**Maze-solving mobile robot for teaching**

**Who and why**
- A university computer-architecture laboratory needs a class set. Students write software and define logic, then watch both solve a maze.
- The laboratory builds and repairs the robots itself, 25 a year.

**Where it runs**
- Indoors, on dry wooden mazes: corridors 168 mm wide, walls 50 mm high, floor joints up to 1 mm.
- Classes last two hours. The benches have 9 V adapters with 5.5 × 2.1 mm plugs; the robot may draw 10 W.

**Size and mass**
- Turns on the spot; no more than 150 mm across.
- No more than 110 mm high without any cable, to fit the storage drawers.
- No more than 400 g, and able to carry 100 g of students' add-on cards.

**What it must do**
- Drive at 0.2 m/s or more on the level, and cross the floor joints.
- Measure distance travelled to 1 mm, tyre slip aside.
- Detect walls ahead, to both sides and behind, at 15 to 70 mm, without touching them.
- Feel a wall that it runs into ahead or behind, and tell its direction within 15 degrees.

**Handling and service**
- Survive a hand pressing down with 20 N on the body's edge above one wheel.
- Survive a jammed wheel, and offer a hand-operated motor stop.
- Circuits open to view and to a probe.
- Processor electronics exchanged within ten minutes with hand tools, leaving drives and sensors in place.

**Cost**
- €400 per robot for parts and bought-in work, including any tooling spread over one year's 25 robots. The laboratory's own assembly time is not counted.
- Processes and suppliers are open.

**Design reasoning**

## What the maze and the class ask

At the limits the robot weighs 400 g and carries 100 g: 4.9 N. I put the motors ahead of the axle, so it rests on two wheels and a front skid. I take 70 per cent of the weight on the wheels and 30 on the skid.

- Level: skid drag 1.47 N × 0.3 = 0.44 N, plus about 0.1 N of rolling drag. That is 0.54 N × 14 mm / 2 = 3.8 mN m per wheel.
- A 1 mm joint under the tyres: 3.43 N × 14 mm × sin 21.8° / 2 = 9 mN m per wheel, plus 3 for skid drag. I need 12.
- A hand over one wheel: 20 N.

## The boards are the chassis

| Choice | Taken | Alternative, and why it loses |
|---|---|---|
| Structure | Circuit boards on spacers | A 2 mm aluminium disc, 120 mm across, adds 61 g and carries nothing the boards cannot |
| Electronics | Stack of five boards | One board cannot be exchanged without its drives and sensors |
| Energy | Bench cable | Two hours at 10 W is 20 Wh: about 100 g of cells, and 25 packs to charge |
| Drive | Crosswise motor, spur train beside it | Motor and encoder shaft take 34 mm; an in-line reducer of about 18 makes 52, but the rim begins 51.5 from the centre |
| Touch | 26 separate contacts | One floating ring says that it was hit, but hardly where |

Two round decks, 120 mm across and 1.6 thick, carry the drives and the sensors. Above them stand an interface board with the supply, and a processor card whose one chip joins a processor and programmable logic. A small board of lamps and switches sits on a slanted saddle on top.

Four spacer columns set gaps of 15, 16.8 and 12 mm. The first holds the 14.2 mm sensor housings with 0.8 to spare. The second is a 15 mm spacer on a 1.8 mm nut. The nut clamps the sensor deck and takes up part of the 8 mm stud, which would otherwise run past the end of the 5.5 mm thread below.

## A gear train under a 21 mm deck

A 13 × 28 mm motor on 5 V gives 1 mN m at work, 2.8 at stall and 6,500 rpm free. Two stages (10:28 and 10:46, 12.9:1) at 79 per cent efficiency give only 10 mN m at the wheel, short of the 12. A third stage of 10:28 makes 36:1. At 70 per cent that gives 25 mN m rated and 70 at stall.

At 6,000 rpm the motor still has 2.8 × (1 − 6000/6500) = 0.22 mN m, or 5.4 at the wheel against 3.8 needed. That is 167 rpm, or 0.24 m/s on 28 mm wheels.

The cluster wheels are 14.6 mm across. With their shafts level with the axle they would reach 21.3 mm, 0.3 into the deck. The line from the axle to the second cluster therefore slopes down 6°, which leaves 1.2 mm. The last line rises 8.8° and brings the motor back to axle height, 0.5 mm under the deck.

Each train hangs on one side of a gear frame, on fixed pins. Losses in the meshes aside, at stall the final mesh puts 9.3 N on the longer pin, and the mesh before it 3.3 N. At the collar this is (9.3 × 6.75 + 3.3 × 3.6) / 0.739 mm³ = 101 MPa, about half the yield of soft stainless steel. The axle under 20 N sees 20 × 6.1 / 2.30 mm³ = 53 MPa.

A six-pole magnet on the motor's rear shaft passes two Hall latches: 12 counts a turn, 433 per wheel turn, 0.2 mm of floor each. A magnet on the wheel would give only 12 counts per 88 mm.

One domed skid stands at each end, 1.5 mm clear of the floor when level, so the robot rocks 2° onto one or the other and both tyres stay loaded. On a 1 mm edge the 12 mm dome needs about 1.47 × tan(23.6° + 17°) = 1.3 N; the tyres grip with about 2.1 N at a friction of 0.6.

## Feeling a wall, and where

Ten blocks line the front and sixteen the rear, 9 to 12° apart. Each rides on a U-shaped bronze leaf soldered into the base deck. After 0.5 mm the leaf's lip meets a gold-plated pin; after 1 mm the block lies on the deck's rim, so the deck takes the blow and not the leaf. Hooks in a slotted rail limit its play outward, up, down and sideways to 0.3 mm or less.

Six infrared pairs hang under the sensor deck: one ahead, two at 42° to it, two near the sides and one behind. Their axes lie 28 and 34 mm above the floor, well below the wall tops.

## Making 25 sets

The €400 rules out moulds. One at around €3,000, spread over 25 robots, is €120 each. Bumper blocks, rails, sensor housings and saddle are therefore sintered from powder without tooling.

| Pieces | Material | Process | What it asks of the shape |
|---|---|---|---|
| Five boards | FR4 | Etched, drilled, routed | Flat outlines, 1 mm corners in the wheel notches |
| Gear frames | Acetal | Milled | All shaft bores parallel, from one face |
| Pinions | PA6 nylon | Turned, hobbed | No shoulder where the hob runs out |
| Gear wheels | Acetal | Turned, hobbed; cluster wheels broached | Made apart, then pressed on |
| Wheels, skids | Acetal | Turned | Round forms |
| Pins, axles | Stainless steel 303 | Turned | Collars that stop the press |
| Leaves | Phosphor bronze | Laser cut, bent, gold-plated | 0.15 mm strip, 0.6 mm bends |
| Blocks, rails, housings, saddle | PA12 nylon | Powder sintered | 0.3 mm play at moving faces |

Nylon pinions on acetal wheels wear less than acetal on acetal. Motors, tyres, clips, spacers, lamps and connectors are bought.

## Cables that let the stack open

The bench plug enters at the rear of the interface board. Three wires take power down to the sensor deck, a fourth carries the motor stop, and a 16-way ribbon carries the signals. The ribbon is 64 mm long, so the interface board can be held 40 mm up while it is plugged in. Pin connectors join the two decks, and the card to the interface board. A 20-way ribbon serves the top board. A strip of masking tape runs from a lamp bar to the card's right edge.

## Assembly and service

1. Fit nuts, contact pins, leaves and lower spacers to the base deck.
2. Build each drive on its frame, then screw it on from below.
3. Add the skids, glue the blocks to their leaves, and slide the rails up over the hooks.
4. Plug on the sensor deck, then the interface board, card and top board.

To exchange the processor card, pull the power plug, peel back the tape, undo two screws at the rear and lift. The top board comes away with it.

## Check against the brief

| Target | Verdict |
|---|---|
| 150 mm across, turning on the spot | Met: 133 mm over the blocks with their play, 17 mm free each side in the corridor |
| 110 mm high | Met: 96 mm when level, 97 as it leans on its front skid |
| 400 g | To be weighed: a first estimate was 315 g, but the drawn pieces add up to about 350 g, before chips and solder |
| 100 g of cards; 0.2 m/s | Met by calculation with the cards on: 0.24 m/s with a slack cable; at 0.2 m/s each wheel has 17 mN m, which leaves room for cable drag; how the cards fit round the tape and the top board is to be tested |
| 1 mm joints | To be tested; the tyres need a friction near 0.55 |
| Distance to 1 mm | To be tested; a count is 0.2 mm, but gear and bearing play add to it, and each tyre's true diameter must be calibrated |
| Walls at 15 to 70 mm | To be tested |
| Touch ahead and behind, within 15° | Direction met by layout: contacts within the front and rear rows are at most 12° apart; that they close on a skewed wall is to be tested |
| 20 N over a wheel | To be tested; the axle calculates at 53 MPa |
| 9 V, 10 W | Plug met; power to be tested. Card, emitters and motors take 5.6 W at 5 V, about 6.6 W at the plug, before the small logic; with both motors at stall, for 0.3 s until the limiter acts, it is 8.2 and about 9.7 W, so their start must be ramped to leave room for that logic |
| Jammed wheel, hand stop | Slide switch fitted; a current limiter should hold a jammed motor under 1 W, to be tested |
| Open circuits | Partly met: no shell, but the middles of the lower boards are hidden until the stack is opened; each robot therefore comes with six extension leads, 200 mm long and not in the model, that join the boards laid side by side on the bench: two of 10 ways between the decks, one of 16 and one of 4 up to the interface board, and two of 26 to the card; whether it runs so at full clock or needs a slower one is to be tested |
| Card exchanged in ten minutes | To be tested |
| €400 at 25 a year | Not costed; served by tool-free sintering, stock motors and boards that double as chassis; quotes for 25 sets, with the broach for the cluster wheels, must be added up before release |

These weak spots stay open:
- The cable drags and twists as the robot turns; a swivel above the maze has to be worked out.
- About 58° of rim at each wheel has no contacts; I must ask the laboratory whether a glancing wall there counts as ahead or behind.
- The card's front is held down only by its connectors; if it lifts, its two free front holes must get screws too.
- A block forced inward and upward at once may bring its leaf to an estimated 545 MPa, close to the bronze's 550 yield. Less upward play or a thinner leaf must lower that before leaves are ordered.
- The circuits are only outlined: the model has no chips or tracks, and schematics and tracks must be drawn before boards are ordered.

design.py (build123d, millimetres) builds the pieces and their assembly, and ends with product, the parts list, where each made piece names the folder of its shop programs. Its other words: bodies: what moves as one, the first standing still; joins: how the copies of a body hold; joints: a tree, each at 0 in the pose drawn; stops: copies that meet at the end of a range; couples: gears, screws, belts and cables; rolls: how it runs on the floor; cables: drawn only; order: each copy with the way it comes from, and how far; show: about six seconds of the product at work; along: threaded on before the wire is fixed; limbs: a latch, tab or flap that bends as part of its piece; yearly: how many are made in a year; spec: the ratings, loads, sizes and flows of such a product; drives: what moves each axis; tools: tool points with their payload. Part 1 of 2:

FILE: design.py
"""A round two-wheeled teaching robot whose chassis is its own stack of circuit boards."""
import functools
import math

from build123d import *

# x runs along the axle to the right wheel, y to the rear, z up from the floor.

# Board stack
BOARD_T = 1.6
DECK_R = 60
BASE_Z = 21
LOWER_SPACER, MIDDLE_SPACER, UPPER_SPACER, THIN_NUT_AF, THIN_NUT_H = 15, 15, 12, 5.5, 1.8
GAPS = (LOWER_SPACER, MIDDLE_SPACER + THIN_NUT_H, UPPER_SPACER)
SENSOR_Z = BASE_Z + BOARD_T + GAPS[0]
INTERFACE_Z = SENSOR_Z + BOARD_T + GAPS[1]
CARD_Z = INTERFACE_Z + BOARD_T + GAPS[2]
POST_X, POST_FRONT, POST_REAR = 43, -26, 27.5
POSTS = [(x, y) for y in (POST_FRONT, POST_REAR) for x in (POST_X, -POST_X)]
SPACER_AF, SPACER_THREAD, MIDDLE_STUD, UPPER_STUD = 5, 5.5, 8, 6  # M3 hexagon spacers
FLAT_HEAD_D, FLAT_HEAD_H, STACK_SCREW_L = 6, 0.8, 6  # the screws under the base deck are low enough to clear the gears
HEAD_RELIEF_W, HEAD_RELIEF_H = 7, 1.2  # room for their heads in the gear frames and the rear rail
M3_CLEAR, M3_PRINTED = 3.2, 3.4
# Drives and rails are screwed on from below, into nuts pressed into the base deck
NUT_D, NUT_H, NUT_HOLE, NUT_KNURL_D, NUT_RIDGES = 5.5, 1.5, 4.2, 4.65, 16
UNDER_SCREW_L, WASHER_D, WASHER_T = 18, 6, 0.5
NOTCH_X, NOTCH_W, NOTCH_R = 46.8, 26, 1
INTERFACE_X, INTERFACE_BOW, INTERFACE_FRONT, INTERFACE_REAR = 48, 55, -36.5, 33.5
CARD_W, CARD_FRONT, CARD_REAR = 100, -36, 32
TOP_W, TOP_L = 40, 70
TOP_AT, TOP_TILT = (-0.5, -31.5, 79.8), (4.5, 7, -5.5)  # the middle of its front edge; pitch, roll and turn

# Gear train, module 0.5: 10:28, 10:28 and 10:46 give 36 to 1
MODULE, PRESSURE_ANGLE, SHIFT, BACKLASH = 0.5, 20, 0.4, 0.08
PINION_TEETH, CLUSTER_TEETH, FINAL_TEETH = 10, 28, 46
CLUSTER_CENTRES = MODULE * (PINION_TEETH + CLUSTER_TEETH) / 2
FINAL_CENTRES = MODULE * (PINION_TEETH + FINAL_TEETH) / 2
FINAL_DIP, MOTOR_RISE = 6, 8.8  # slopes of the lines of centres: axle to second cluster, first cluster to motor
PRESS, TURNED_PRESS, PLAY, LEAD_IN = 0.04, 0.08, 0.1, 0.3
CLUSTER_W, CLUSTER_BORE, RUNNING_BORE = 2, 4.4, 2.1
SPLINE_D, SPLINE_W, NECK_D = 5, 0.9, 3.6
SHORT_PINION, LONG_PINION = (2, 3.4), (4.5, 3.4)  # lengths of spline with neck, and of teeth
MOTOR_PINION_W, MOTOR_PINION_GAP = 4.7, 0.3
RUNNING_FIT = 0.14  # 0.1 is left once the wheel pressed on over the bore has closed it
PIN_D, PIN_STUB, PIN_COLLAR_D, PIN_COLLAR_T = 2, 7.5, 4, 0.5
# E-clips DIN 6799 and their grooves; end is what stands beyond the groove
PIN_CLIP = dict(groove=1.5, width=0.45, thick=0.4, outside=4, end=0.8)
AXLE_CLIP = dict(groove=2.3, width=0.65, thick=0.6, outside=6, end=1)
FINAL_W, FINAL_BORE = 2.5, 7
PEG_D, PEG_L, PEG_R, PEG_DEPTH, PEG_HOLE = 2, 5, 6.5, 3.2, 1.95

# Wheels
WHEEL_R, WHEEL_X, WHEEL_W = 14, 53.5, 4
TYRE_CORD, TYRE_BITE, RIM_D = 2, 0.03, 26
WHEEL_SHOULDER_D, WHEEL_SHOULDER_T, HUB_D, HUB_T = 18, 1.5, 7, 1.2
WHEEL_SEAT = WHEEL_X - WHEEL_W / 2 - WHEEL_SHOULDER_T - FINAL_W
WHEEL_L = FINAL_W + WHEEL_SHOULDER_T + WHEEL_W + HUB_T
AXLE_D, AXLE_STUB_D, AXLE_COLLAR_D = 3, 4, 8  # the collar keeps the gear on the wheel

# Gear frames and motors
FRAME_X, FRAME_T, FRAME_NOSE_T = 41.5, 8, 3
FRAME_FRONT, FRAME_STEP, FRAME_REAR = -37.5, -26.1, 14
FRAME_H = 2 * (BASE_Z - WHEEL_R)
FRAME_SCREWS, FRAME_DOWELS = (-18.7, 5.5), (-9.5, 10.5)
FRAME_DOWEL_DEPTH, CLIP_REACH = 5, FRAME_T + PLAY
DOWEL_D, DOWEL_L, DOWEL_HOLE = 2, 6, 1.95
MOTOR_D, MOTOR_L, MOTOR_BOSS_D, MOTOR_BOSS_L = 13, 28, 5.5, 1.5
MOTOR_SHAFT_D, MOTOR_SHAFT_FRONT, MOTOR_SHAFT_REAR, MOTOR_PINION_BORE = 1.5, 8, 6, 1.45
KNURL_D, KNURL_L, KNURL_RIDGES = 1.6, 4, 12
MOTOR_SCREW_PITCH, MOTOR_SCREW_CLEAR, MOTOR_THREAD, MOTOR_TAG_PITCH, MOTOR_TAG_L = 10, 1.8, 2.8, 10.4, 2
MAGNET_D, MAGNET_T = 10, 2
MOTOR_X = FRAME_X - FRAME_NOSE_T
MAGNET_X = MOTOR_X - MOTOR_L - MOTOR_SHAFT_REAR
# The robot rocks 2 degrees onto either skid, so its tyres stay loaded over a step of 1.5 or in a hole of 10; the domes ride up at under 30 degrees
SKID_D, SKID_Y, SKID_ROCK, SKID_DOME_R = 14, 44, 1.5, 12
SKID_SCREW_L, SKID_THREAD, SKID_DRILL, M3_TAP_DRILL = 10, 10, 12.5, 2.5

# Bumper
BUMPER_R, BLOCK_BACK, BLOCK_Z, BLOCK_H, BLOCK_ROUND = 66, 61, 6, 17, 1.4
BLOCK_W, WIDE_BLOCK_W, BLOCK_PITCH, WIDE_PITCH = 9, 12.2, 9, 12
BLOCK_SEAT, BLOCK_POCKET = 6, 0.8  # height of the glued seat, and room behind the leaf above it
STUD_Z, STUD_D, STUD_L, STUD_HOLE = 9.8, 1.3, 0.8, 1.4  # a stud on the seat locates the block on its leaf
FLANK_BLOCKS, REAR_BLOCKS = 3, 16
WIDE_ANGLES = [-90 + side * (WIDE_PITCH / 2 + end * (WIDE_PITCH + FLANK_BLOCKS * BLOCK_PITCH)) for end in (0, 1) for side in (1, -1)]
BLOCK_ANGLES = [-90 + side * (WIDE_PITCH + (k + 0.5) * BLOCK_PITCH) for side in (1, -1) for k in range(FLANK_BLOCKS)]
BLOCK_ANGLES += [90 + (k - (REAR_BLOCKS - 1) / 2) * BLOCK_PITCH for k in range(REAR_BLOCKS)]
BUMPER_ANGLES = WIDE_ANGLES + BLOCK_ANGLES
# Two hooked cheeks hold each block captive in a T-slot of its rail, which the deck closes above. It can go in by 1, until it lies on
# the deck's rim, and out, up, down or sideways by KEEPER_PLAY, so that no hand can bend the leaf for good
KEEPER_PLAY, CHEEK_GAP, CHEEK_T, HOOK_R, HOOK_T, HOOK_W = 0.3, 3.5, 0.9, 57.2, 1, 7.4
BLOCK_TRAVEL = BLOCK_BACK - DECK_R
# A block lies flat on a wall that it meets askew, or with the robot rocked onto a skid. So that its contact still closes, it swivels on the rim
# by a ridge down its back, whose flanks fall away at RIDGE_ANGLE, and the rail stands back from the rim to let its foot go further in
RIDGE_ANGLE, RAIL_SETBACK = 4, 0.3
RAIL_Z, RAIL_W, RAIL_T, RAIL_OVERRUN, RAIL_ROOM = 4, 7, 2.5, 6, 0.5
RAIL_POST_R, RAIL_POST_D = 48.5, 7
FRONT_RAIL = dict(middle=-90, half=WIDE_ANGLES[2] + 90 + RAIL_OVERRUN, posts=(-24, 24))
REAR_RAIL = dict(middle=90, half=BLOCK_ANGLES[-1] - 90 + RAIL_OVERRUN, posts=(-48, -16, 16, 48))
LEAF_R, LEAF_T, LEAF_W, LEAF_BEND = 56.7, 0.15, 3, 0.6  # the leaves and their contacts
LEAF_DROP, LEAF_SPAN, LEAF_LIP_DROP, LEAF_LIP, LEAF_HOOK = 14, 4.9, 1.2, 2.1, 2.4
LEAF_TAB_W, LEAF_TAB_L, LEAF_TAB_PITCH, LEAF_FORK = 0.8, 1.9, 1.7, 12
CONTACT_R, CONTACT_D, CONTACT_L, CONTACT_HEAD_D, CONTACT_HEAD_T = 58.5, 0.95, 6, 1.5, 0.3
CONTACT_GAP = LEAF_R + LEAF_SPAN - LEAF_LIP - CONTACT_R - CONTACT_D / 2
LEAF_ROOT_DROP = LEAF_DROP - LEAF_BEND - LEAF_T
LEAF_SWING = round(math.degrees(math.asin(CONTACT_GAP / (LEAF_ROOT_DROP - LEAF_LIP_DROP - LEAF_BEND - LEAF_T))), 1)

# Infrared sensors
EYE_R, EYE_W, EYE_H, EYE_DEPTH, EYE_ROUND = 58.5, 10, 14.2, 11, 2
EYE_SPREAD, EYE_FLANK = 42, 18
EYE_ANGLES = [-90 + EYE_SPREAD, -90, -90 - EYE_SPREAD, EYE_FLANK, 180 - EYE_FLANK, 90]
EYE_CONE_D, EYE_CONE_L, EYE_FIT = 7, 2, 0.3
EYE_SLOT_W, EYE_LEAD_ROOM = 3.8, 0.6  # the ways of the leads
EYE_PEG_D, EYE_PEG_L, EYE_PEG_HOLE = 1.8, 1.5, 2.1
EYE_RELIEF_L, EYE_RELIEF_H = 3, 2  # clears the solder joints of the headers
EYE_PEGS = [(-2.8, y) for y in (-3, 3)]
EMITTER = dict(d=5, length=5.4, flange=5.8, drop=9.9, seat=6, leads=9.3)  # the leads of both are bent 2 behind the flange
RECEIVER = dict(d=3, length=4, flange=3.8, drop=3.8, seat=4.3, leads=7.5)
FLANGE_T = 0.9

# Connectors and fittings
PITCH, FINE_PITCH, PH_PITCH = 2.54, 1.27, 2
TAIL, TAIL_L, TAIL_HOLE, FOOT_W, FOOT_T = 0.5, 2.2, 1, 0.4, 0.2
DECK_SOCKET_H, MATING_GAP = 8.5, 0.4  # the boards seat on their spacers before the connectors bottom
STACK_L, STACK_W, STACK_SOCKET_H, STACK_X, STACK_Y = 19, 4.6, 8.2, 37.5, -32.2
BUS_L, BUS_H, BUS_X, BUS_Y = 30, 8, 45.3, -3.5
END_CLIP_T, END_CLIP_H, END_CLIP_FOOT = 0.3, 3.2, 1  # the soldered clips at the ends of these connectors
RIBBON_SOCKET_W, RIBBON_SOCKET_H, RIBBON_PLUG_H, RIBBON_Z = 5, 4.2, 3.2, 5.7  # Micro-MaTch, 1.27 pitch
PH_DEPTH, PH_H, PH_PLUG_OUT = 7.6, 4.8, 2  # JST PH, side entry
JACK_W, JACK_L, JACK_H, JACK_AXIS, BARREL_D, BARREL_L, JACK_PIN_D = 9, 14, 11, 6.5, 5.5, 9.5, 2.1  # DC 5.5 x 2.1
JACK_LUG, JACK_SLOT, JACK_LUG_TURNS = (2.6, 0.4, 7), (3, 1), (0, 0, 90)  # the flat lugs of a DC-005 socket, half of each below its body, and their slots
POWER_PLUG_D, POWER_PLUG_L = 9, 16
SERIAL_W, SERIAL_L, SERIAL_H, SERIAL_PINS_Y = 11.2, 18.1, 11.5, -6.5  # 4P4C, Evercom 5301
SERIAL_PEGS, SERIAL_PEG_D, SERIAL_PEG_HOLE = [(-3.75, 1.1), (3.75, 1.1)], 3.1, 3.25
DIL_ROWS, BANK_L, BANK_W, BANK_H = 7.62, 21.9, 6.7, 3  # DIL switch, CTS 209
BAR_W, BAR_H, BAR_X = 10, 8, -12.4
SWITCH_PITCH, SWITCH_X, SWITCH_Y, SWITCH_H, KNOB_H = 6, 13, 17.5, 4, 2.5
TEST_PIN_D, TEST_PIN_H, TEST_PIN_PITCH, TEST_PIN_TAIL = 2, 8.5, 7.62, 0.95
BUTTON_W, BUTTON_H, CAP_D, CAP_H = 4.5, 1.9, 2.8, 2.3
BUTTON_FEET = (3.2, 5.25)  # along one side and across the body, as on a PTS647
SADDLE_ROWS, SADDLE_W, SADDLE_REACH, SADDLE_BAR = (18, 57), 6, 5, 3
SADDLE_PILOT, SADDLE_CLEAR, SADDLE_DEPTH = 1.7, 2.4, 6
TAPE_W, TAPE_T, TAPE_ON_TOP, TAPE_ON_CARD, TAPE_TUCK = 19, 0.15, 42, 7.5, 3.5

LOW = (Align.CENTER, Align.CENTER, Align.MIN)
HIGH = (Align.CENTER, Align.CENTER, Align.MAX)


def toward(length, angle):
    return Vector(length * math.cos(math.radians(angle)), length * math.sin(math.radians(angle)))


def grid(columns, rows, across, along):
    return [((i - (columns - 1) / 2) * across, (j - (rows - 1) / 2) * along) for i in range(columns) for j in range(rows)]


def staggered(ways, apart):
    """Two rows of contacts, handed as on TE's Micro-MaTch sockets and the 4P4C: seen from above, the leftmost lies in the -y row"""
    return [((k - (ways - 1) / 2) * FINE_PITCH, -apart / 2 * (-1) ** k) for k in range(ways)]


# Shaft centres as (y, z) from the axle
SECOND_AT = toward(FINAL_CENTRES, 180 + FINAL_DIP)
FIRST_AT = SECOND_AT + toward(CLUSTER_CENTRES, 180)
MOTOR_AT = FIRST_AT + toward(CLUSTER_CENTRES, 180 - MOTOR_RISE)
AXLE_AT = Vector(0, 0)
SIDES = {"right": 1, "left": -1}

BOARDS = {
    "Base deck": Pos(0, 0, BASE_Z),
    "Sensor deck": Pos(0, 0, SENSOR_Z),
    "Interface board": Pos(0, 0, INTERFACE_Z),
    "Processor card": Pos(0, 0, CARD_Z),
    "Top board": Location(TOP_AT, TOP_TILT),
}


def over(x, y, turn=0):
    return Pos(x, y, BOARD_T) * Rot(0, 0, turn)


def under(x, y, turn=0):
    return Pos(x, y, 0) * Rot(0, 0, turn) * Rot(0, 180, 0)


def at_rim(radius, angle):
    return Rot(0, 0, angle) * Pos(radius, 0, 0)


DECK_LINKS = [(16, 8), (-16, 8)]
LOOM_X, LINK_RIBBON_X = 36, -26
EYES = [at_rim(EYE_R, angle) for angle in EYE_ANGLES]
# What is soldered to each board by hand, in the board's coordinates
FITTED = {
    "Base deck": {
        "Contact pin": [at_rim(CONTACT_R, angle) * over(0, 0) for angle in BUMPER_ANGLES],
        "Bumper leaf": [at_rim(LEAF_R, angle) for angle in BUMPER_ANGLES],
        "Deck socket": [over(*link) for link in DECK_LINKS],
        "Motor socket": [under(side * 12, -10) for side in SIDES.values()],
        "Test pin": [over(side * 52.5, -15.5) for side in SIDES.values()],
    },
    "Sensor deck": {
        "Deck header": [under(*link) for link in DECK_LINKS],
        "Link socket": [over(LINK_RIBBON_X, 20)],  # far back, so that the ribbon lets the board above be lifted 40
        "Loom socket": [over(LOOM_X, 0, 90)],
        "Switch bank": [over(17, -32.9)],
        "Test loop": [over(4.2, -45.8)],
        "Emitter": EYES,
        "Receiver": EYES,
    },
    "Interface board": {
        "Link socket": [under(LINK_RIBBON_X, -25.5)],
        "Loom socket": [under(LOOM_X, 0, 90)],
        "Stack socket": [over(side * STACK_X, STACK_Y) for side in SIDES.values()],
        "Power jack": [over(-24, INTERFACE_REAR - JACK_L / 2, 180)],
        "Slide switch": [over(-51, 6, 90)],  # stops the motors
        "Button": [over(-21, -31.8)],
        "Test pin": [over(50.2, -13.3)],
    },
    "Processor card": {
        "Stack header": [under(side * STACK_X, STACK_Y) for side in SIDES.values()],
        "Bus socket": [over(side * BUS_X, BUS_Y, 90) for side in SIDES.values()],
        "Ribbon socket": [over(-4.5, -22.8)],
        "Port socket": [over(-35, -23.5), over(-25.5, -23.5)],
        "Download socket": [over(19, CARD_REAR - RIBBON_SOCKET_H / 2)],  # its mouth faces the rear, clear of the top board
        "Serial socket": [over(32.5, 27.5)],
        "Button": [over(24.5, -32), over(-18.5, -32)],
    },
    "Top board": {
        "Ribbon socket": [over(0, 4.8)],
        "Long lamp bar": [over(BAR_X, 26)],
        "Short lamp bar": [over(BAR_X, 51.5)],
        "Resistor network": [over(-5.8, 25), over(-5.8, 51)],
        "Slide switch": [over(SWITCH_X, SWITCH_Y + k * SWITCH_PITCH) for k in range(8)],
        "Test pin": [over(x, y + 11.5) for x, y in grid(5, 1, TEST_PIN_PITCH, 0)] + [over(x, y + 67) for x, y in grid(4, 1, 9, 0)]
        + [over(18.2, 4), over(-18.2, 4), over(BAR_X, 40)],
        "Jumper": [over(9.5, 67)],
    },
}
# Through-hole leads, in each piece's coordinates
TAILS = {
    "Contact pin": [(0, 0)],
    "Bumper leaf": [(LEAF_T / 2, y) for _, y in grid(1, 2, 0, LEAF_TAB_PITCH)],
    "Deck socket": grid(2, 5, PITCH, PITCH),
    "Deck header": grid(2, 5, PITCH, PITCH),
    "Motor socket": [(x, 2.5) for x, _ in grid(2, 1, PH_PITCH, 0)],
    "Loom socket": [(x, 2.5) for x, _ in grid(4, 1, PH_PITCH, 0)],
    "Test pin": [(0, 0)],
    "Test loop": [(0, 0)],
    "Switch bank": grid(8, 2, PITCH, DIL_ROWS),
    "Emitter": [(-EMITTER["leads"], y) for _, y in grid(1, 2, 0, PITCH)],
    "Receiver": [(-RECEIVER["leads"], y) for _, y in grid(1, 2, 0, PITCH)],
    "Power jack": [(0, 6.5), (0, 0.5), (4.7, 3.5)],
    "Serial socket": [(x, y + SERIAL_PINS_Y) for x, y in staggered(4, PITCH)],
    "Download socket": [(x, y - RIBBON_SOCKET_H) for x, y in staggered(6, PITCH)],
    "Jumper": grid(2, 1, PITCH, 0),
    "Long lamp bar": grid(2, 10, DIL_ROWS, PITCH),
    "Short lamp bar": grid(2, 8, DIL_ROWS, PITCH),
    "Resistor network": grid(1, 9, 0, PITCH),
    "Slide switch": grid(3, 1, PITCH, 0),
}
FINE_HOLES = {"Bumper leaf": 0.9, "Serial socket": 0.9, "Switch bank": 0.8, "Download socket": 0.8}  # the others have TAIL_HOLE
# Surface-mount feet, likewise
FEET = {
    "Stack socket": grid(13, 2, FINE_PITCH, STACK_W),
    "Stack header": grid(13, 2, FINE_PITCH, STACK_W),
    "Bus socket": grid(20, 2, FINE_PITCH, STACK_W),
    "Ribbon socket": staggered(20, RIBBON_SOCKET_W),
    "Link socket": staggered(16, RIBBON_SOCKET_W),
    "Port socket": staggered(4, RIBBON_SOCKET_W),
    "Button": grid(2, 2, *BUTTON_FEET),
}


def spots(place, points):
    """Points of a piece, as they lie on its board."""
    return [tuple((place * Pos(x, y)).position)[:2] for x, y in points]


def places(piece):
    return [BOARDS[board] * place for board, fitted in FITTED.items() for place in fitted.get(piece, [])]


FRAME_MID = FRAME_X - FRAME_T / 2
DRIVE_SCREWS = [(side * FRAME_MID, y) for side in SIDES.values() for y in FRAME_SCREWS]
DRIVE_DOWELS = [(side * FRAME_MID, y) for side in SIDES.values() for y in FRAME_DOWELS]
SKIDS = [(0, -SKID_Y), (0, SKID_Y)]
RAIL_POSTS = [tuple(toward(RAIL_POST_R, rail["middle"] + post))[:2] for rail in (FRONT_RAIL, REAR_RAIL) for post in rail["posts"]]
NUTS = DRIVE_SCREWS + RAIL_POSTS
SADDLE_TOPS = [BOARDS["Top board"] * Pos(0, y, 0) for y in SADDLE_ROWS]
SADDLE_FEET = [(top.position.X + SADDLE_REACH, top.position.Y) for top in SADDLE_TOPS]
# Fixing holes of each board: diameter and places
MOUNTS = {
    "Base deck": [(M3_CLEAR, POSTS + SKIDS), (NUT_HOLE, NUTS), (DOWEL_D + PLAY, DRIVE_DOWELS)],
    "Sensor deck": [(M3_CLEAR, POSTS), (EYE_PEG_HOLE, [spot for eye in EYES for spot in spots(eye, EYE_PEGS)])],
    "Interface board": [(M3_CLEAR, POSTS)],
    "Processor card": [(M3_CLEAR, POSTS), (SADDLE_CLEAR, SADDLE_FEET), (SERIAL_PEG_HOLE, spots(FITTED["Processor card"]["Serial socket"][0], SERIAL_PEGS))],
    "Top board": [(SADDLE_CLEAR, [(0, y) for y in SADDLE_ROWS])],
}


# ---------------------------------------------------------------- circuit boards

def bare_board(name, outline):
    leads = [(FINE_HOLES.get(piece, TAIL_HOLE), spots(place, TAILS[piece])) for piece, row in FITTED[name].items() if piece in TAILS and piece != "Power jack" for place in row]
    with BuildPart() as board:
        with BuildSketch():
            add(outline)
            for d, centres in MOUNTS[name] + leads:
                with Locations(*centres):
                    Circle(d / 2, mode=Mode.SUBTRACT)
            for jack in FITTED[name].get("Power jack", []):
                for centre, turn in zip(spots(jack, TAILS["Power jack"]), JACK_LUG_TURNS):
                    with Locations(centre):
                        SlotOverall(*JACK_SLOT, rotation=turn, mode=Mode.SUBTRACT)
        extrude(amount=BOARD_T)
    return board.part


def make_base_deck():
    with BuildSketch() as outline:
        Circle(DECK_R)
        with PolarLocations(NOTCH_X, 2):
            RectangleRounded(DECK_R, NOTCH_W, NOTCH_R, align=(Align.MIN, Align.CENTER), mode=Mode.SUBTRACT)
    return bare_board("Base deck", outline.sketch)


def make_sensor_deck():
    with BuildSketch() as outline:
        Circle(DECK_R)
    return bare_board("Sensor deck", outline.sketch)


def make_interface_board():
    middle = (INTERFACE_FRONT + INTERFACE_REAR) / 2
    with BuildSketch() as outline:
        with BuildLine():
            for side in SIDES.values():
                ThreePointArc((side * INTERFACE_X, INTERFACE_FRONT), (side * INTERFACE_BOW, middle), (side * INTERFACE_X, INTERFACE_REAR))
            for y in (INTERFACE_FRONT, INTERFACE_REAR):
                Line((-INTERFACE_X, y), (INTERFACE_X, y))
        make_face()
    return bare_board("Interface board", outline.sketch)


def make_processor_card():
    with BuildSketch() as outline:
        with Locations((0, CARD_FRONT)):
            Rectangle(CARD_W, CARD_REAR - CARD_FRONT, align=(Align.CENTER, Align.MIN))
    return bare_board("Processor card", outline.sketch)


def make_top_board():
    with BuildSketch() as outline:
        Rectangle(TOP_W, TOP_L, align=(Align.CENTER, Align.MIN))
    return bare_board("Top board", outline.sketch)


# ---------------------------------------------------------------- drives

def tip_d(teeth, shift):
    return MODULE * (teeth + 2 + 2 * shift)


@functools.cache
def spur_outline(teeth, shift, backlash):
    """Involute teeth, the first of them on +x."""
    pressure, pitch = math.radians(PRESSURE_ANGLE), MODULE * teeth / 2
    base, tip, root = pitch * math.cos(pressure), tip_d(teeth, shift) / 2, pitch - MODULE * (1.25 - shift)
    thickness = MODULE * (math.pi / 2 + 2 * shift * math.tan(pressure)) - backlash

    def involute(r):
        roll = math.acos(min(base / r, 1))
        return math.tan(roll) - roll

    def flank(r, side):
        return toward(r, side * math.degrees(thickness / (2 * pitch) + involute(pitch) - involute(r)))

    radii = [max(base, root) + (tip - max(base, root)) * k / 4 for k in range(5)]
    with BuildSketch() as tooth:
        with BuildLine():
            for side in (1, -1):
                Spline(*[flank(r, side) for r in radii])
            ThreePointArc(flank(tip, 1), (tip, 0), flank(tip, -1))
            Polyline(flank(radii[0], 1), flank(root - MODULE, 1), flank(root - MODULE, -1), flank(radii[0], -1))
        make_face()
    with BuildSketch() as gear:
        Circle(root)
        with PolarLocations(0, teeth):
            add(tooth.sketch)
    return gear.sketch


def round_edges(shape, d):
    return [edge for edge in shape.edges().filter_by(GeomType.CIRCLE) if abs(edge.radius - d / 2) < 1e-3 and edge.is_closed]


def end_edge(shape, d, end):
    return ShapeList(round_edges(shape, d)).sort_by(Axis.Z)[end]


def spur_gear(teeth, shift, backlash, width, bore):
    outline = spur_outline(teeth, shift, backlash)
    with BuildPart() as gear:
        extrude(outline, amount=width)
        Cylinder(bore / 2, width, align=LOW, mode=Mode.SUBTRACT)
        chamfer(end_edge(gear, bore, -1), LEAD_IN)
    return gear.part


def make_motor_pinion():
    return spur_gear(PINION_TEETH, SHIFT, 0, MOTOR_PINION_W, MOTOR_PINION_BORE)


def make_cluster_wheel():
    """Its hole has a slot for each stub of the pinion's teeth, tight on crest and flanks."""
    blank = spur_gear(CLUSTER_TEETH, -SHIFT, BACKLASH, CLUSTER_W, CLUSTER_BORE)
    with BuildPart() as gear:
        add(blank)
        with BuildSketch():
            with PolarLocations(0, PINION_TEETH):
                Rectangle(SPLINE_D, SPLINE_W, align=(Align.MIN, Align.CENTER))
            Circle((SPLINE_D - TURNED_PRESS) / 2, mode=Mode.INTERSECT)
        extrude(amount=CLUSTER_W, mode=Mode.SUBTRACT)
    return gear.part


def make_wheel_gear():
    blank = spur_gear(FINAL_TEETH, -SHIFT, BACKLASH, FINAL_W, FINAL_BORE)
    with BuildPart() as gear:
        add(blank)
        with Locations((PEG_R, 0)):
            Cylinder(PEG_HOLE / 2, FINAL_W, align=LOW, mode=Mode.SUBTRACT)
    return gear.part


def cluster_pinion(spigot, width):
    """A hob cannot run out against the wheel, so the wheel is pressed on the pinion's teeth, turned down to a spline"""
    outline = spur_outline(PINION_TEETH, SHIFT, 0)
    with BuildPart() as pinion:
        Cylinder(SPLINE_D / 2, CLUSTER_W, align=HIGH)
        chamfer(end_edge(pinion, SPLINE_D, 0), LEAD_IN)
        extrude(outline, amount=-CLUSTER_W, mode=Mode.INTERSECT)
        extrude(outline, amount=width)
        Cylinder(NECK_D / 2, spigot, align=HIGH)
        with Locations((0, 0, -spigot)):
            Cylinder(RUNNING_BORE / 2, spigot + width, align=LOW, mode=Mode.SUBTRACT)
    return pinion.part


def make_short_pinion():
    return cluster_pinion(*SHORT_PINION)


def make_long_pinion():
    return cluster_pinion(*LONG_PINION)


def pin_reach(pinion):
    """From the frame's face to the pin's groove."""
    return PIN_COLLAR_T + sum(pinion) + 2 * PLAY


def past_clip(clip):
    return clip["width"] + clip["end"]


def groove_ring(clip):
    with BuildSketch() as ring:
        Circle(clip["outside"] / 2)
        Circle(clip["groove"] / 2, mode=Mode.SUBTRACT)
    return ring.sketch


def gear_pin(pinion):
    """Pressed into the frame up to its collar; the cluster then floats between the collar and the clip."""
    groove, ring, journal = pin_reach(pinion), groove_ring(PIN_CLIP), RUNNING_BORE - RUNNING_FIT
    with BuildPart() as pin:
        Cylinder((PIN_D + PRESS) / 2, PIN_STUB, align=HIGH)
        Cylinder(PIN_COLLAR_D / 2, PIN_COLLAR_T, align=LOW)
        Cylinder(journal / 2, groove + past_clip(PIN_CLIP), align=LOW)
        chamfer([end_edge(pin, PIN_D + PRESS, 0), end_edge(pin, journal, -1)], LEAD_IN)
        with BuildSketch(Plane.XY.offset(groove)):
            add(ring)
        extrude(amount=PIN_CLIP["width"], mode=Mode.SUBTRACT)
    return pin.part


def make_short_gear_pin():
    return gear_pin(SHORT_PINION)


def make_long_gear_pin():
    return gear_pin(LONG_PINION)


AXLE_COLLAR_L = WHEEL_SEAT - PLAY - FRAME_X
AXLE_GROOVE = AXLE_COLLAR_L + WHEEL_L + 2 * PLAY
AXLE_L, AXLE_STUB = AXLE_GROOVE + past_clip(AXLE_CLIP), CLIP_REACH + past_clip(AXLE_CLIP)


def make_axle():
    ring = groove_ring(AXLE_CLIP)
    with BuildPart() as axle:
        Cylinder((AXLE_STUB_D + TURNED_PRESS) / 2, AXLE_STUB, align=HIGH)
        Cylinder(AXLE_COLLAR_D / 2, AXLE_COLLAR_L, align=LOW)
        Cylinder((AXLE_D - RUNNING_FIT) / 2, AXLE_L, align=LOW)
        chamfer([end_edge(axle, AXLE_STUB_D + TURNED_PRESS, 0), end_edge(axle, AXLE_D - RUNNING_FIT, -1)], LEAD_IN)
        with BuildSketch(Plane.XY.offset(AXLE_GROOVE), Plane.XY.offset(-CLIP_REACH - AXLE_CLIP["width"])):
            add(ring)
        extrude(amount=AXLE_CLIP["width"], mode=Mode.SUBTRACT)
    return axle.part


RIM_Z = FINAL_W + WHEEL_SHOULDER_T
GROOVE_R = WHEEL_R - TYRE_CORD / 2 + TYRE_BITE


def make_wheel():
    with BuildPart() as wheel:
        Cylinder((FINAL_BORE + TURNED_PRESS) / 2, FINAL_W, align=LOW)
        with Locations((0, 0, FINAL_W)):
            Cylinder(WHEEL_SHOULDER_D / 2, WHEEL_SHOULDER_T, align=LOW)
        with Locations((0, 0, RIM_Z)):
            Cylinder(RIM_D / 2, WHEEL_W, align=LOW)
            Cylinder(HUB_D / 2, WHEEL_W + HUB_T, align=LOW)
        with Locations((0, 0, RIM_Z + WHEEL_W / 2)):
            Torus(GROOVE_R, TYRE_CORD / 2, mode=Mode.SUBTRACT)
        Cylinder(AXLE_D / 2, WHEEL_L, align=LOW, mode=Mode.SUBTRACT)
        chamfer([end_edge(wheel, d, end) for d, end in ((FINAL_BORE + TURNED_PRESS, 0), (AXLE_D, 0), (RIM_D, -1), (HUB_D, -1))], LEAD_IN)
        with Locations((PEG_R, 0, FINAL_W)):
            Cylinder(PEG_HOLE / 2, PEG_DEPTH, align=LOW, mode=Mode.SUBTRACT)
    return wheel.part


def make_tyre():
    with BuildPart() as tyre:
        Torus(WHEEL_R - TYRE_CORD / 2, TYRE_CORD / 2)
    return tyre.part


def e_clip(size):
    ring = groove_ring(size)
    with BuildPart() as clip:
        with BuildSketch():
            add(ring)
            Rectangle(size["outside"], size["groove"] * 0.85, align=(Align.MIN, Align.CENTER), mode=Mode.SUBTRACT)
        extrude(amount=size["thick"])
    return clip.part


def make_axle_clip():
    return e_clip(AXLE_CLIP)


def make_pin_clip():
    return e_clip(PIN_CLIP)


MOTOR_SCREWS = [MOTOR_AT + Vector(0, z) for _, z in grid(1, 2, 0, MOTOR_SCREW_PITCH)]
FRAME_SEATS = [(AXLE_AT, AXLE_STUB_D), (SECOND_AT, PIN_D), (FIRST_AT, PIN_D)]


def make_right_gear_frame():
    """The origin is where the axle leaves the outer face."""
    with BuildPart() as frame:
        for front, thick in ((FRAME_FRONT, FRAME_NOSE_T), (FRAME_STEP, FRAME_T)):
            with Locations((0, front, 0)):
                Box(thick, FRAME_REAR - front, FRAME_H, align=(Align.MAX, Align.MIN, Align.CENTER))
        with BuildSketch(Plane.YZ):
            for centre, d in FRAME_SEATS + [(MOTOR_AT, MOTOR_BOSS_D)] + [(screw, MOTOR_SCREW_CLEAR) for screw in MOTOR_SCREWS]:
                with Locations(centre):
                    Circle(d / 2)
        extrude(amount=-FRAME_T, mode=Mode.SUBTRACT)
        mouths = [edge for edge in round_edges(frame, AXLE_STUB_D) + round_edges(frame, PIN_D) if abs(edge.arc_center.X) < PLAY]
        chamfer(mouths + [edge for edge in round_edges(frame, MOTOR_BOSS_D) if edge.arc_center.X < -PLAY], LEAD_IN)
        for row, d, depth in ((FRAME_SCREWS, M3_CLEAR, FRAME_H), (FRAME_DOWELS, DOWEL_HOLE, FRAME_DOWEL_DEPTH)):
            with Locations(*[(-FRAME_T / 2, y, FRAME_H / 2) for y in row]):
                Cylinder(d / 2, depth, align=HIGH, mode=Mode.SUBTRACT)
        with Locations((-FRAME_T / 2, POST_FRONT, FRAME_H / 2)):
            Box(FRAME_T, HEAD_RELIEF_W, HEAD_RELIEF_H, align=HIGH, mode=Mode.SUBTRACT)
    return frame.part


def make_left_gear_frame():
    right = make_right_gear_frame()
    with BuildPart() as frame:
        add(right)
        mirror(about=Plane.YZ, mode=Mode.REPLACE)
    return frame.part


def make_motor():
    with BuildPart() as motor:
        Cylinder(MOTOR_D / 2, MOTOR_L, align=HIGH)
        chamfer(end_edge(motor, MOTOR_D, 0), LEAD_IN)
        Cylinder((MOTOR_BOSS_D - PRESS) / 2, MOTOR_BOSS_L, align=LOW)
        with GridLocations(0, MOTOR_SCREW_PITCH, 1, 2):
            Cylinder(1.6 / 2, MOTOR_THREAD, align=HIGH, mode=Mode.SUBTRACT)
        with Locations((0, 0, -MOTOR_L)), GridLocations(MOTOR_TAG_PITCH, 0, 2, 1):
            Box(0.4, 1.5, MOTOR_TAG_L, align=HIGH)
        Cylinder((MOTOR_SHAFT_D + PRESS) / 2, 3 * MOTOR_L, mode=Mode.SUBTRACT)
    return motor.part


def make_motor_rotor():
    with BuildPart() as rotor:
        Cylinder(MOTOR_SHAFT_D / 2, MOTOR_SHAFT_FRONT, align=LOW)
        Cylinder(MOTOR_SHAFT_D / 2, MOTOR_L + MOTOR_SHAFT_REAR, align=HIGH)
        with BuildSketch(Plane.XY.offset(MOTOR_SHAFT_FRONT - LEAD_IN)):
            with PolarLocations(MOTOR_SHAFT_D / 2 - PLAY, KNURL_RIDGES):
                RegularPolygon((KNURL_D - MOTOR_SHAFT_D) / 2 + PLAY, 3)
        extrude(amount=-KNURL_L)
    return rotor.part


def make_encoder_magnet():
    with BuildPart() as magnet:
        Cylinder(MAGNET_D / 2, MAGNET_T, align=LOW)
        Cylinder((MOTOR_SHAFT_D - PRESS) / 2, MAGNET_T, align=LOW, mode=Mode.SUBTRACT)
    return magnet.part


SKID_L = BASE_Z - SKID_ROCK
SKID_DOME_H = SKID_DOME_R - math.sqrt(SKID_DOME_R ** 2 - (SKID_D / 2) ** 2)


def make_skid():
    """Tapped M3, and screwed on from above, so that its foot is an unbroken dome."""
    with BuildPart() as skid:
        with BuildSketch(Plane.XZ):
            with BuildLine():
                Polyline((0, -SKID_L), (0, 0), (SKID_D / 2, 0), (SKID_D / 2, SKID_DOME_H - SKID_L))
                RadiusArc((SKID_D / 2, SKID_DOME_H - SKID_L), (0, -SKID_L), SKID_DOME_R)
            make_face()
        revolve(axis=Axis.Z)
        Cylinder(3 / 2, SKID_THREAD, align=HIGH, mode=Mode.SUBTRACT)
        Cylinder(M3_TAP_DRILL / 2, SKID_DRILL, align=HIGH, mode=Mode.SUBTRACT)
        chamfer(end_edge(skid, 3, -1), LEAD_IN)
    return skid.part


# ---------------------------------------------------------------- bumper and sensors

CHEEK_W = CHEEK_GAP + 2 * CHEEK_T
SLOT_FLOOR = RAIL_Z + RAIL_T


def bumper_block(width):
    """x points outward from its back, z up from its foot. Only the foot of the groove is glued; above it the leaf can give."""
    groove, corner = LEAF_R + LEAF_SPAN - BLOCK_BACK, (Align.MIN, Align.CENTER, Align.MIN)
    reach, cheek_z = BLOCK_BACK - HOOK_R, SLOT_FLOOR + KEEPER_PLAY - BLOCK_Z
    flank = toward(width, 90 - RIDGE_ANGLE)
    with BuildPart() as block:
        Box(BUMPER_R - BLOCK_BACK, width, BLOCK_H, align=corner)
        fillet(block.edges().filter_by(lambda edge: edge.center().X > PLAY), BLOCK_ROUND)
        with BuildSketch():
            Polygon((0, 0), (flank.X, flank.Y), (-reach, 0), (flank.X, -flank.Y), align=None)
        extrude(amount=BLOCK_H, mode=Mode.SUBTRACT)
        with BuildSketch(Plane.XY.offset(cheek_z)):
            with Locations((-reach, 0)):
                Rectangle(reach + groove, CHEEK_W, align=corner[:2])
                Rectangle(HOOK_T, HOOK_W, align=corner[:2])
                Rectangle(reach + groove, CHEEK_GAP, align=corner[:2], mode=Mode.SUBTRACT)
        extrude(amount=BASE_Z - SLOT_FLOOR - 2 * KEEPER_PLAY)
        chamfer([edge for edge in block.edges() if abs(edge.center().Z - cheek_z) < 1e-3 and edge.center().X < -PLAY
                 and (abs(edge.center().Y) > CHEEK_W / 2 - PLAY)], LEAD_IN)
        Box(groove, CHEEK_GAP, BLOCK_SEAT, align=corner, mode=Mode.SUBTRACT)
        with Locations((0, 0, BLOCK_SEAT)):
            Box(groove + BLOCK_POCKET, CHEEK_GAP, BASE_Z - LEAF_LIP_DROP / 2 - BLOCK_Z - BLOCK_SEAT, align=corner, mode=Mode.SUBTRACT)
        with Locations(Plane.YZ.offset(groove)), Locations((0, STUD_Z - BLOCK_Z)):
            Cylinder(STUD_D / 2, STUD_L, align=HIGH)
        chamfer(ShapeList(round_edges(block, STUD_D)).sort_by(Axis.X)[0], LEAD_IN)
    return block.part


def make_bumper_block():
    return bumper_block(BLOCK_W)


def make_wide_block():
    return bumper_block(WIDE_BLOCK_W)


def stop_rail(middle, half, posts):
    """A curved beam under the deck's rim, with a T-slot for each block. It goes up over their hooks, and is screwed to the deck by its posts."""
    seat, corner = BASE_Z - FRAME_H, (Align.MIN, Align.CENTER, Align.MIN)
    leaf_back, hook_back = (r - BLOCK_TRAVEL - KEEPER_PLAY for r in (LEAF_R, HOOK_R))
    slots = [Rot(0, 0, angle) * Pos(0, 0, SLOT_FLOOR) for angle in BUMPER_ANGLES if abs(angle - middle) < half]
    with BuildPart() as rail:
        with BuildSketch(Plane.XZ.rotated((0, 0, middle - half))):
            with Locations((DECK_R - RAIL_SETBACK, RAIL_Z)):
                Rectangle(RAIL_W - RAIL_SETBACK, BASE_Z - RAIL_Z, align=(Align.MAX, Align.MIN))
        revolve(axis=Axis.Z, revolution_arc=2 * half)
        with BuildSketch(Plane.XY.offset(seat)):
            with Locations(*[at_rim(RAIL_POST_R, middle + post) for post in posts]):
                Rectangle(DECK_R - RAIL_W + 1 - RAIL_POST_R, RAIL_POST_D, align=corner[:2])
                Circle(RAIL_POST_D / 2)
                Circle(M3_PRINTED / 2, mode=Mode.SUBTRACT)
        extrude(amount=FRAME_H)
        with Locations(*slots):
            with Locations((leaf_back, 0)):
                Box(RAIL_W, CHEEK_W + 2 * KEEPER_PLAY, BASE_Z, align=corner, mode=Mode.SUBTRACT)
            with Locations((leaf_back - RAIL_SETBACK, 0)):  # room for the leaf's foot
                Box(RAIL_W, CHEEK_W + 2 * KEEPER_PLAY, LEAF_DROP / 2, align=corner, mode=Mode.SUBTRACT)
            with Locations((hook_back - RAIL_SETBACK, 0)):
                Box(HOOK_T + BLOCK_TRAVEL + RAIL_SETBACK + 2 * KEEPER_PLAY, HOOK_W + RAIL_ROOM, BASE_Z, align=corner, mode=Mode.SUBTRACT)
        if middle > 0:  # room for the screws of the rear spacers
            with Locations(*[(side * POST_X, POST_REAR, BASE_Z) for side in SIDES.values()]):
                Cylinder(HEAD_RELIEF_W / 2, HEAD_RELIEF_H, align=HIGH, mode=Mode.SUBTRACT)
        else:  # room for the motors, the gear frames and the motor pinions
            for x, y in ((FRAME_X + 1, MOTOR_AT.X - MOTOR_D / 2), (DECK_R, MOTOR_AT.X - tip_d(PINION_TEETH, SHIFT) / 2)):
                with Locations((0, y - RAIL_ROOM, SLOT_FLOOR)):
                    Box(2 * x, DECK_R, BASE_Z, align=(Align.CENTER, Align.MIN, Align.MIN), mode=Mode.SUBTRACT)
    return rail.part


def make_front_rail():
    return stop_rail(**FRONT_RAIL)


def make_rear_rail():
    return stop_rail(**REAR_RAIL)


def make_bumper_leaf():
    """A U whose forked inner leg hangs from the deck by two tabs; its outer leg ends in a hooked lip that faces the contact pin."""
    half = LEAF_T / 2
    with BuildPart() as leaf:
        with BuildSketch(Plane.XZ):
            with BuildLine():
                FilletPolyline((half, 0), (half, half - LEAF_DROP), (LEAF_SPAN - half, half - LEAF_DROP), (LEAF_SPAN - half, -LEAF_LIP_DROP - half),
                               (LEAF_SPAN - LEAF_LIP + half, -LEAF_LIP_DROP - half), (LEAF_SPAN - LEAF_LIP + half, -LEAF_LIP_DROP - LEAF_HOOK),
                               radius=LEAF_BEND + half)
            trace(line_width=LEAF_T)
        extrude(amount=LEAF_W / 2, both=True)
        Box(1, LEAF_TAB_PITCH - LEAF_TAB_W, LEAF_FORK, align=HIGH, mode=Mode.SUBTRACT)
        with Locations(*TAILS["Bumper leaf"]):
            Box(LEAF_T, LEAF_TAB_W, LEAF_TAB_L, align=LOW)
        with Locations(Plane.YZ.offset(LEAF_SPAN)), Locations((0, STUD_Z - BASE_Z)):
            Cylinder(STUD_HOLE / 2, 1, mode=Mode.SUBTRACT)
    return leaf.part


def make_contact_pin():
    with BuildPart() as pin:
        Cylinder(CONTACT_HEAD_D / 2, CONTACT_HEAD_T, align=LOW)
        Cylinder(CONTACT_D / 2, CONTACT_L, align=HIGH)
    return pin.part


def eye_pockets(filled_by_flange=0):
    """Each lamp has a pocket of its own behind its seat, with a slot that takes its leads up to the deck."""
    with BuildPart() as pockets:
        for lamp in (EMITTER, RECEIVER):
            with Locations(Plane.YZ.offset(-EYE_DEPTH)), Locations((0, -lamp["drop"])):
                Cylinder((lamp["flange"] + EYE_FIT) / 2, EYE_DEPTH - lamp["seat"] - filled_by_flange, align=LOW)
            with Locations((-EYE_DEPTH, 0, 0)):
                Box(EYE_DEPTH - lamp["leads"] + EYE_LEAD_ROOM, EYE_SLOT_W, lamp["drop"], align=(Align.MIN, Align.CENTER, Align.MAX))
    return pockets.part


def make_sensor_housing():
    """Hangs under the deck and looks along +x; both lamps go in from the back. The nylon is filled with carbon black, which stops 940 nm"""
    pockets = eye_pockets()
    with BuildPart() as housing:
        Box(EYE_DEPTH, EYE_W, EYE_H, align=(Align.MAX, Align.CENTER, Align.MAX))
        fillet(housing.edges().filter_by(Axis.X).group_by(Axis.Z)[0], EYE_ROUND)
        add(pockets, mode=Mode.SUBTRACT)
        with Locations((-EYE_DEPTH, 0, 0)):
            Box(EYE_RELIEF_L, EYE_W, EYE_RELIEF_H, align=(Align.MIN, Align.CENTER, Align.MAX), mode=Mode.SUBTRACT)
        for lamp in (EMITTER, RECEIVER):
            with Locations(Plane.YZ), Locations((0, -lamp["drop"])):
                Cylinder((lamp["d"] + EYE_FIT) / 2, lamp["seat"], align=HIGH, mode=Mode.SUBTRACT)
        with Locations(Plane.YZ), Locations((0, -EMITTER["drop"])):
            Cone((EMITTER["d"] + EYE_FIT) / 2, EYE_CONE_D / 2, EYE_CONE_L, align=HIGH, mode=Mode.SUBTRACT)
        with Locations(*EYE_PEGS):
            Cylinder(EYE_PEG_D / 2, EYE_PEG_L, align=LOW)
        chamfer(housing.edges().group_by(Axis.Z)[-1], LEAD_IN)
    return housing.part


def make_sensor_potting():
    """Fills both pockets, so that no light passes from the emitter's base to the receiver"""
    pockets, lamps = eye_pockets(FLANGE_T), [make_emitter(), make_receiver()]
    with BuildPart() as potting:
        add(pockets)
        with Locations((-EYE_DEPTH, 0, 0)):
            Box(EYE_RELIEF_L, EYE_W, EYE_RELIEF_H, align=(Align.MIN, Align.CENTER, Align.MAX), mode=Mode.SUBTRACT)
        add(lamps, mode=Mode.SUBTRACT)
    return potting.part


def lamp_with_leads(d, length, flange, drop, seat, leads):
    with BuildPart() as lamp:
        with Locations(Plane.YZ.offset(-seat)), Locations((0, -drop)):
            Cylinder(d / 2, length, align=LOW)
            fillet(lamp.edges().sort_by(Axis.X)[-1], d / 2 - PLAY)
            Cylinder(flange / 2, FLANGE_T, align=HIGH)
        with Locations((-leads - TAIL / 2, 0, -drop - TAIL / 2)), GridLocations(0, PITCH, 1, 2):
            Box(leads - seat, TAIL, TAIL, align=(Align.MIN, Align.CENTER, Align.MIN))
            Box(TAIL, TAIL, drop + TAIL_L + TAIL / 2, align=(Align.MIN, Align.CENTER, Align.MIN))
    return lamp.part


def make_emitter():
    return lamp_with_leads(**EMITTER)


def make_receiver():
    return lamp_with_leads(**RECEIVER)


# ---------------------------------------------------------------- spacers, saddle and tape

def spacer(length, stud=0):
    """Tapped at the top, and with a stud or a second thread below."""
    with BuildPart() as post:
        with BuildSketch():
            RegularPolygon(SPACER_AF / 2, 6, major_radius=False)
        extrude(amount=length)
        if stud:
            Cylinder(3 / 2, stud, align=HIGH)
            chamfer(end_edge(post, 3, 0), LEAD_IN)
        else:
            Cylinder(3 / 2, SPACER_THREAD + 1, align=LOW, mode=Mode.SUBTRACT)
        with Locations((0, 0, length)):
            Cylinder(3 / 2, SPACER_THREAD + 1, align=HIGH, mode=Mode.SUBTRACT)
    return post.part


def make_lower_spacer():
    return spacer(LOWER_SPACER)


def make_middle_spacer():
    return spacer(MIDDLE_SPACER, MIDDLE_STUD)


def make_upper_spacer():
    return spacer(UPPER_SPACER, UPPER_STUD)


def make_spacer_nut():
    with BuildPart() as nut:
        Cylinder(THIN_NUT_AF * 0.6, THIN_NUT_H, align=LOW)
        chamfer(nut.edges().filter_by(GeomType.CIRCLE), 2 * LEAD_IN)
        with BuildSketch():
            RegularPolygon(THIN_NUT_AF / 2, 6, major_radius=False)
            Circle(3 / 2, mode=Mode.SUBTRACT)
        extrude(amount=THIN_NUT_H, mode=Mode.INTERSECT)
    return nut.part


CARD_TOP = BOARDS["Processor card"] * over(0, 0)

def make_saddle():
    """Two feet and a bar that bridge the processor and carry the top board at its slant"""
    slant = CARD_TOP.inverse() * BOARDS["Top board"]
    with BuildPart() as saddle:
        with BuildSketch():
            with Locations(*[(x - SADDLE_REACH / 2, y) for x, y in SADDLE_FEET]):
                SlotCenterToCenter(SADDLE_REACH, SADDLE_W)
        extrude(amount=TOP_L / 3)
        with Locations(slant * Pos(0, sum(SADDLE_ROWS) / 2, 0)):
            Box(SADDLE_BAR, SADDLE_ROWS[1] - SADDLE_ROWS[0], SADDLE_BAR, align=HIGH)
        split(bisect_by=Plane(slant), keep=Keep.BOTTOM)
        with Locations(*[slant * Pos(0, y, 0) for y in SADDLE_ROWS]):
            Cylinder(SADDLE_PILOT / 2, SADDLE_DEPTH, align=HIGH, mode=Mode.SUBTRACT)
        with Locations(*SADDLE_FEET):
            Cylinder(SADDLE_PILOT / 2, SADDLE_DEPTH, align=LOW, mode=Mode.SUBTRACT)
    return saddle.part


def make_tape():
    """From the short lamp bar over the switches and the bus socket, and round the card's edge."""
    top = CARD_TOP.inverse() * BOARDS["Top board"] * over(0, TAPE_ON_TOP)
    card = Pos(0, TAPE_ON_CARD, 0)
    edge = CARD_W / 2
    # place, x, z, the sag of the rear edge, and the way the thickness lies
    stations = [(top, BAR_X - BAR_W / 2, BAR_H, 0, (0, 1)), (top, BAR_X + BAR_W / 2, BAR_H, 0, (0, 1)), (top, SWITCH_X, BAR_H + 0.5, 1, (0, 1)),
                (top, TOP_W / 2 - 3, BAR_H, 1, (0.3, 1)), (card, BUS_X + STACK_W / 2, BUS_H + 0.7, 2.5, (0.8, 0.8)), (card, edge, 0, 0, (1, 0.2)),
                (card, edge, -BOARD_T, 0, (1, -1)), (card, edge - TAPE_TUCK, -BOARD_T, 0, (0, -1))]
    corners = ((0, 0), (1, 0), (1, TAPE_T), (0, TAPE_T))
    sections = [Face(Wire.make_polygon([(place * Pos(x + out * dx, far * TAPE_W, z + out * dz - far * sag)).position for far, out in corners]))
                for place, x, z, sag, (dx, dz) in stations]
    with BuildPart() as tape:
        loft(sections, ruled=True, clean=False)
    return tape.part


# ---------------------------------------------------------------- bought fittings

def with_leads(name, body):
    with BuildPart() as fitting:
        add(body)
        if name in TAILS:
            with Locations(*TAILS[name]):
                Box(TAIL, TAIL, TAIL_L, align=HIGH)
        else:
            with Locations(*FEET[name]):
                Box(FOOT_W, 1.4, FOOT_T, align=LOW)
    return fitting.part


def make_deck_socket():
    with BuildPart() as body:
        Box(2 * PITCH, 5 * PITCH, DECK_SOCKET_H, align=LOW)
        with Locations((0, 0, DECK_SOCKET_H)), Locations(*TAILS["Deck socket"]):
            Box(0.7, 0.7, 6, align=HIGH, mode=Mode.SUBTRACT)
    return with_leads("Deck socket", body.part)


def make_deck_header():
    with BuildPart() as body:
        Box(2 * PITCH, 5 * PITCH, GAPS[0] - DECK_SOCKET_H - MATING_GAP, align=LOW)
        with Locations(*TAILS["Deck header"]):
            Box(0.64, 0.64, GAPS[0] - DECK_SOCKET_H + 5.5, align=LOW)
    return with_leads("Deck header", body.part)


def ph_socket(name):
    """The mouth faces -y; the slot in its roof keys the plug."""
    width = PH_PITCH * len(TAILS[name])
    with BuildPart() as body:
        Box(width + 1.9, PH_DEPTH, PH_H, align=LOW)
        with Locations((0, -PH_DEPTH / 2, PH_H / 2)):
            Box(width + 0.8, 5, PH_H - 1.4, align=(Align.CENTER, Align.MIN, Align.CENTER), mode=Mode.SUBTRACT)
            Box(1.2, 5, PH_H, align=(Align.CENTER, Align.MIN, Align.MIN), mode=Mode.SUBTRACT)
    return with_leads(name, body.part)


def ph_plug(ways):
    with BuildPart() as plug:
        with Locations((0, -PH_DEPTH / 2 - PH_PLUG_OUT, PH_H / 2)):
            Box(PH_PITCH * ways + 0.8 + PRESS, 5 + PH_PLUG_OUT, PH_H - 1.4, align=(Align.CENTER, Align.MIN, Align.CENTER))
            Box(PH_PITCH * ways + 1.8, 1, PH_H - 0.6, align=(Align.CENTER, Align.MIN, Align.CENTER))
            Box(1, 5 + PH_PLUG_OUT, PH_H / 2, align=(Align.CENTER, Align.MIN, Align.MIN))
    return plug.part


def make_motor_socket():
    return ph_socket("Motor socket")


def make_motor_plug():
    return ph_plug(2)


def make_loom_socket():
    return ph_socket("Loom socket")


def make_loom_plug():
    return ph_plug(4)


def ribbon_housing(ways):
    with BuildPart() as body:
        Box(FINE_PITCH * ways + 2.2, RIBBON_SOCKET_W, RIBBON_SOCKET_H, align=LOW)
        with Locations((0, 0, RIBBON_SOCKET_H)):
            with Locations(*staggered(ways, 1.6)):
                Box(0.6, 1.4, 3, align=HIGH, mode=Mode.SUBTRACT)
            with GridLocations(FINE_PITCH * ways + 2.2, 0, 2, 1):
                Box(1.6, 2, 2, align=HIGH, mode=Mode.SUBTRACT)
        with Locations((0, 0, RIBBON_SOCKET_H / 2)), GridLocations(0, RIBBON_SOCKET_W, 1, 2):
            Box(FINE_PITCH * ways + 3, 0.8, 0.6, mode=Mode.SUBTRACT)
    return body.part


def ribbon_socket(name):
    return with_leads(name, ribbon_housing(len(FEET[name])))


def ribbon_plug(ways):
    """In its socket's coordinates; the ribbon leaves toward -y, and the peg at one end keys it."""
    with BuildPart() as plug:
        with Locations((0, 0, RIBBON_SOCKET_H)):
            Box(FINE_PITCH * ways + 3.6, RIBBON_SOCKET_W, RIBBON_PLUG_H - 0.8, align=LOW)
            Box(FINE_PITCH * ways + 3.6, RIBBON_SOCKET_W - 2, RIBBON_PLUG_H, align=LOW)
            Box(FINE_PITCH * ways + 1, RIBBON_SOCKET_W, RIBBON_PLUG_H, align=LOW)
            with Locations(*staggered(ways, 1.6)):
                Box(0.6 + PRESS, 1.4, 2.6, align=HIGH)
            with Locations((FINE_PITCH * ways / 2 + 1.1, 0)):
                Box(1.4, 1.6, 1.8, align=HIGH)
    return plug.part


def make_ribbon_socket():
    return ribbon_socket("Ribbon socket")


def make_link_socket():
    return ribbon_socket("Link socket")


def make_port_socket():
    return ribbon_socket("Port socket")


def make_download_socket():
    """The same housing on its side, with its mouth toward +y and its leads bent down behind it."""
    tails = TAILS["Download socket"]
    housing = ribbon_housing(len(tails))
    with BuildPart() as body:
        with Locations(Location((0, -RIBBON_SOCKET_H / 2, RIBBON_SOCKET_W / 2), (-90, 0, 0))):
            add(housing)
        for x, y in tails:
            rise = -RIBBON_SOCKET_H / 4 - y / 2 + 1.5
            with Locations((x, y - TAIL / 2, rise)):
                Box(TAIL, -RIBBON_SOCKET_H / 2 - y + TAIL, TAIL, align=(Align.CENTER, Align.MIN, Align.MAX))
                Box(TAIL, TAIL, rise, align=(Align.CENTER, Align.MIN, Align.MAX))
    return with_leads("Download socket", body.part)


def make_ribbon_plug():
    return ribbon_plug(20)


def make_link_plug():
    return ribbon_plug(16)


def end_clips(length):
    with BuildPart() as clips:
        with PolarLocations(length / 2, 2):
            Box(END_CLIP_T, STACK_W, END_CLIP_H, align=(Align.MIN, Align.CENTER, Align.MIN))
            Box(END_CLIP_FOOT, STACK_W, END_CLIP_T, align=(Align.MIN, Align.CENTER, Align.MIN))
    return clips.part


def fine_socket(name, length, height):
    """Two rows of contacts in a slot, with a window over each foot."""
    clips = end_clips(length)
    with BuildPart() as body:
        Box(length, STACK_W, height, align=LOW)
        add(clips)
        with Locations((0, 0, height)):
            Box(length - 2, 2.4, 4, align=HIGH, mode=Mode.SUBTRACT)
        with Locations((0, 0, 1.4)), Locations(*FEET[name]):
            Box(0.7, 0.8, 0.8, align=LOW, mode=Mode.SUBTRACT)
    return with_leads(name, body.part)


def make_stack_socket():
    return fine_socket("Stack socket", STACK_L, STACK_SOCKET_H)


def make_bus_socket():
    return fine_socket("Bus socket", BUS_L, BUS_H)


def make_stack_header():
    height, clips = GAPS[2] - STACK_SOCKET_H - MATING_GAP, end_clips(STACK_L)
    with BuildPart() as body:
        Box(STACK_L, STACK_W, height, align=LOW)
        add(clips)
        Box(STACK_L - 2, 2.4, height + 3.6, align=LOW)
        with Locations((0, 0, height / 2)), GridLocations(4.2, STACK_W, 4, 2):
            Box(0.9, 1, 0.9, mode=Mode.SUBTRACT)
    return with_leads("Stack header", body.part)


def make_power_jack():
    with BuildPart() as body:
        Box(JACK_W, JACK_L, JACK_H, align=LOW)
        with BuildSketch(Plane.XZ.offset(JACK_L / 2)):
            with Locations((0, JACK_AXIS)):
                Circle(BARREL_D / 2)
                Circle(JACK_PIN_D / 2, mode=Mode.SUBTRACT)
        extrude(amount=-BARREL_L, mode=Mode.SUBTRACT)
        for spot, turn in zip(TAILS["Power jack"], JACK_LUG_TURNS):
            with Locations(spot):
                Box(*JACK_LUG, rotation=(0, 0, turn))
    return body.part


def make_power_plug():
    with BuildPart() as plug:
        with Locations(Plane.XZ.offset(JACK_L / 2)), Locations((0, JACK_AXIS)):
            Cylinder(BARREL_D / 2, BARREL_L - LEAD_IN, align=HIGH)
            Cylinder(JACK_PIN_D / 2, BARREL_L, align=HIGH, mode=Mode.SUBTRACT)
            Cylinder(POWER_PLUG_D / 2, POWER_PLUG_L * 0.6, align=LOW)
            Cone(POWER_PLUG_D / 2, POWER_PLUG_D / 4, POWER_PLUG_L, align=LOW)
    return plug.part


def make_serial_socket():
    with BuildPart() as body:
        Box(SERIAL_W, SERIAL_L, SERIAL_H, align=LOW)
        with Locations((0, SERIAL_L / 2, 2)):
            Box(7.8, 12, 6.8, align=(Align.CENTER, Align.MAX, Align.MIN), mode=Mode.SUBTRACT)  # for a 4P4C plug
            Box(3.4, 12, 8.2, align=(Align.CENTER, Align.MAX, Align.MIN), mode=Mode.SUBTRACT)
        with Locations(*SERIAL_PEGS):
            Cylinder(SERIAL_PEG_D / 2, TAIL_L, align=HIGH)
        chamfer(ShapeList(round_edges(body, SERIAL_PEG_D)).group_by(Axis.Z)[0], LEAD_IN)
    return with_leads("Serial socket", body.part)
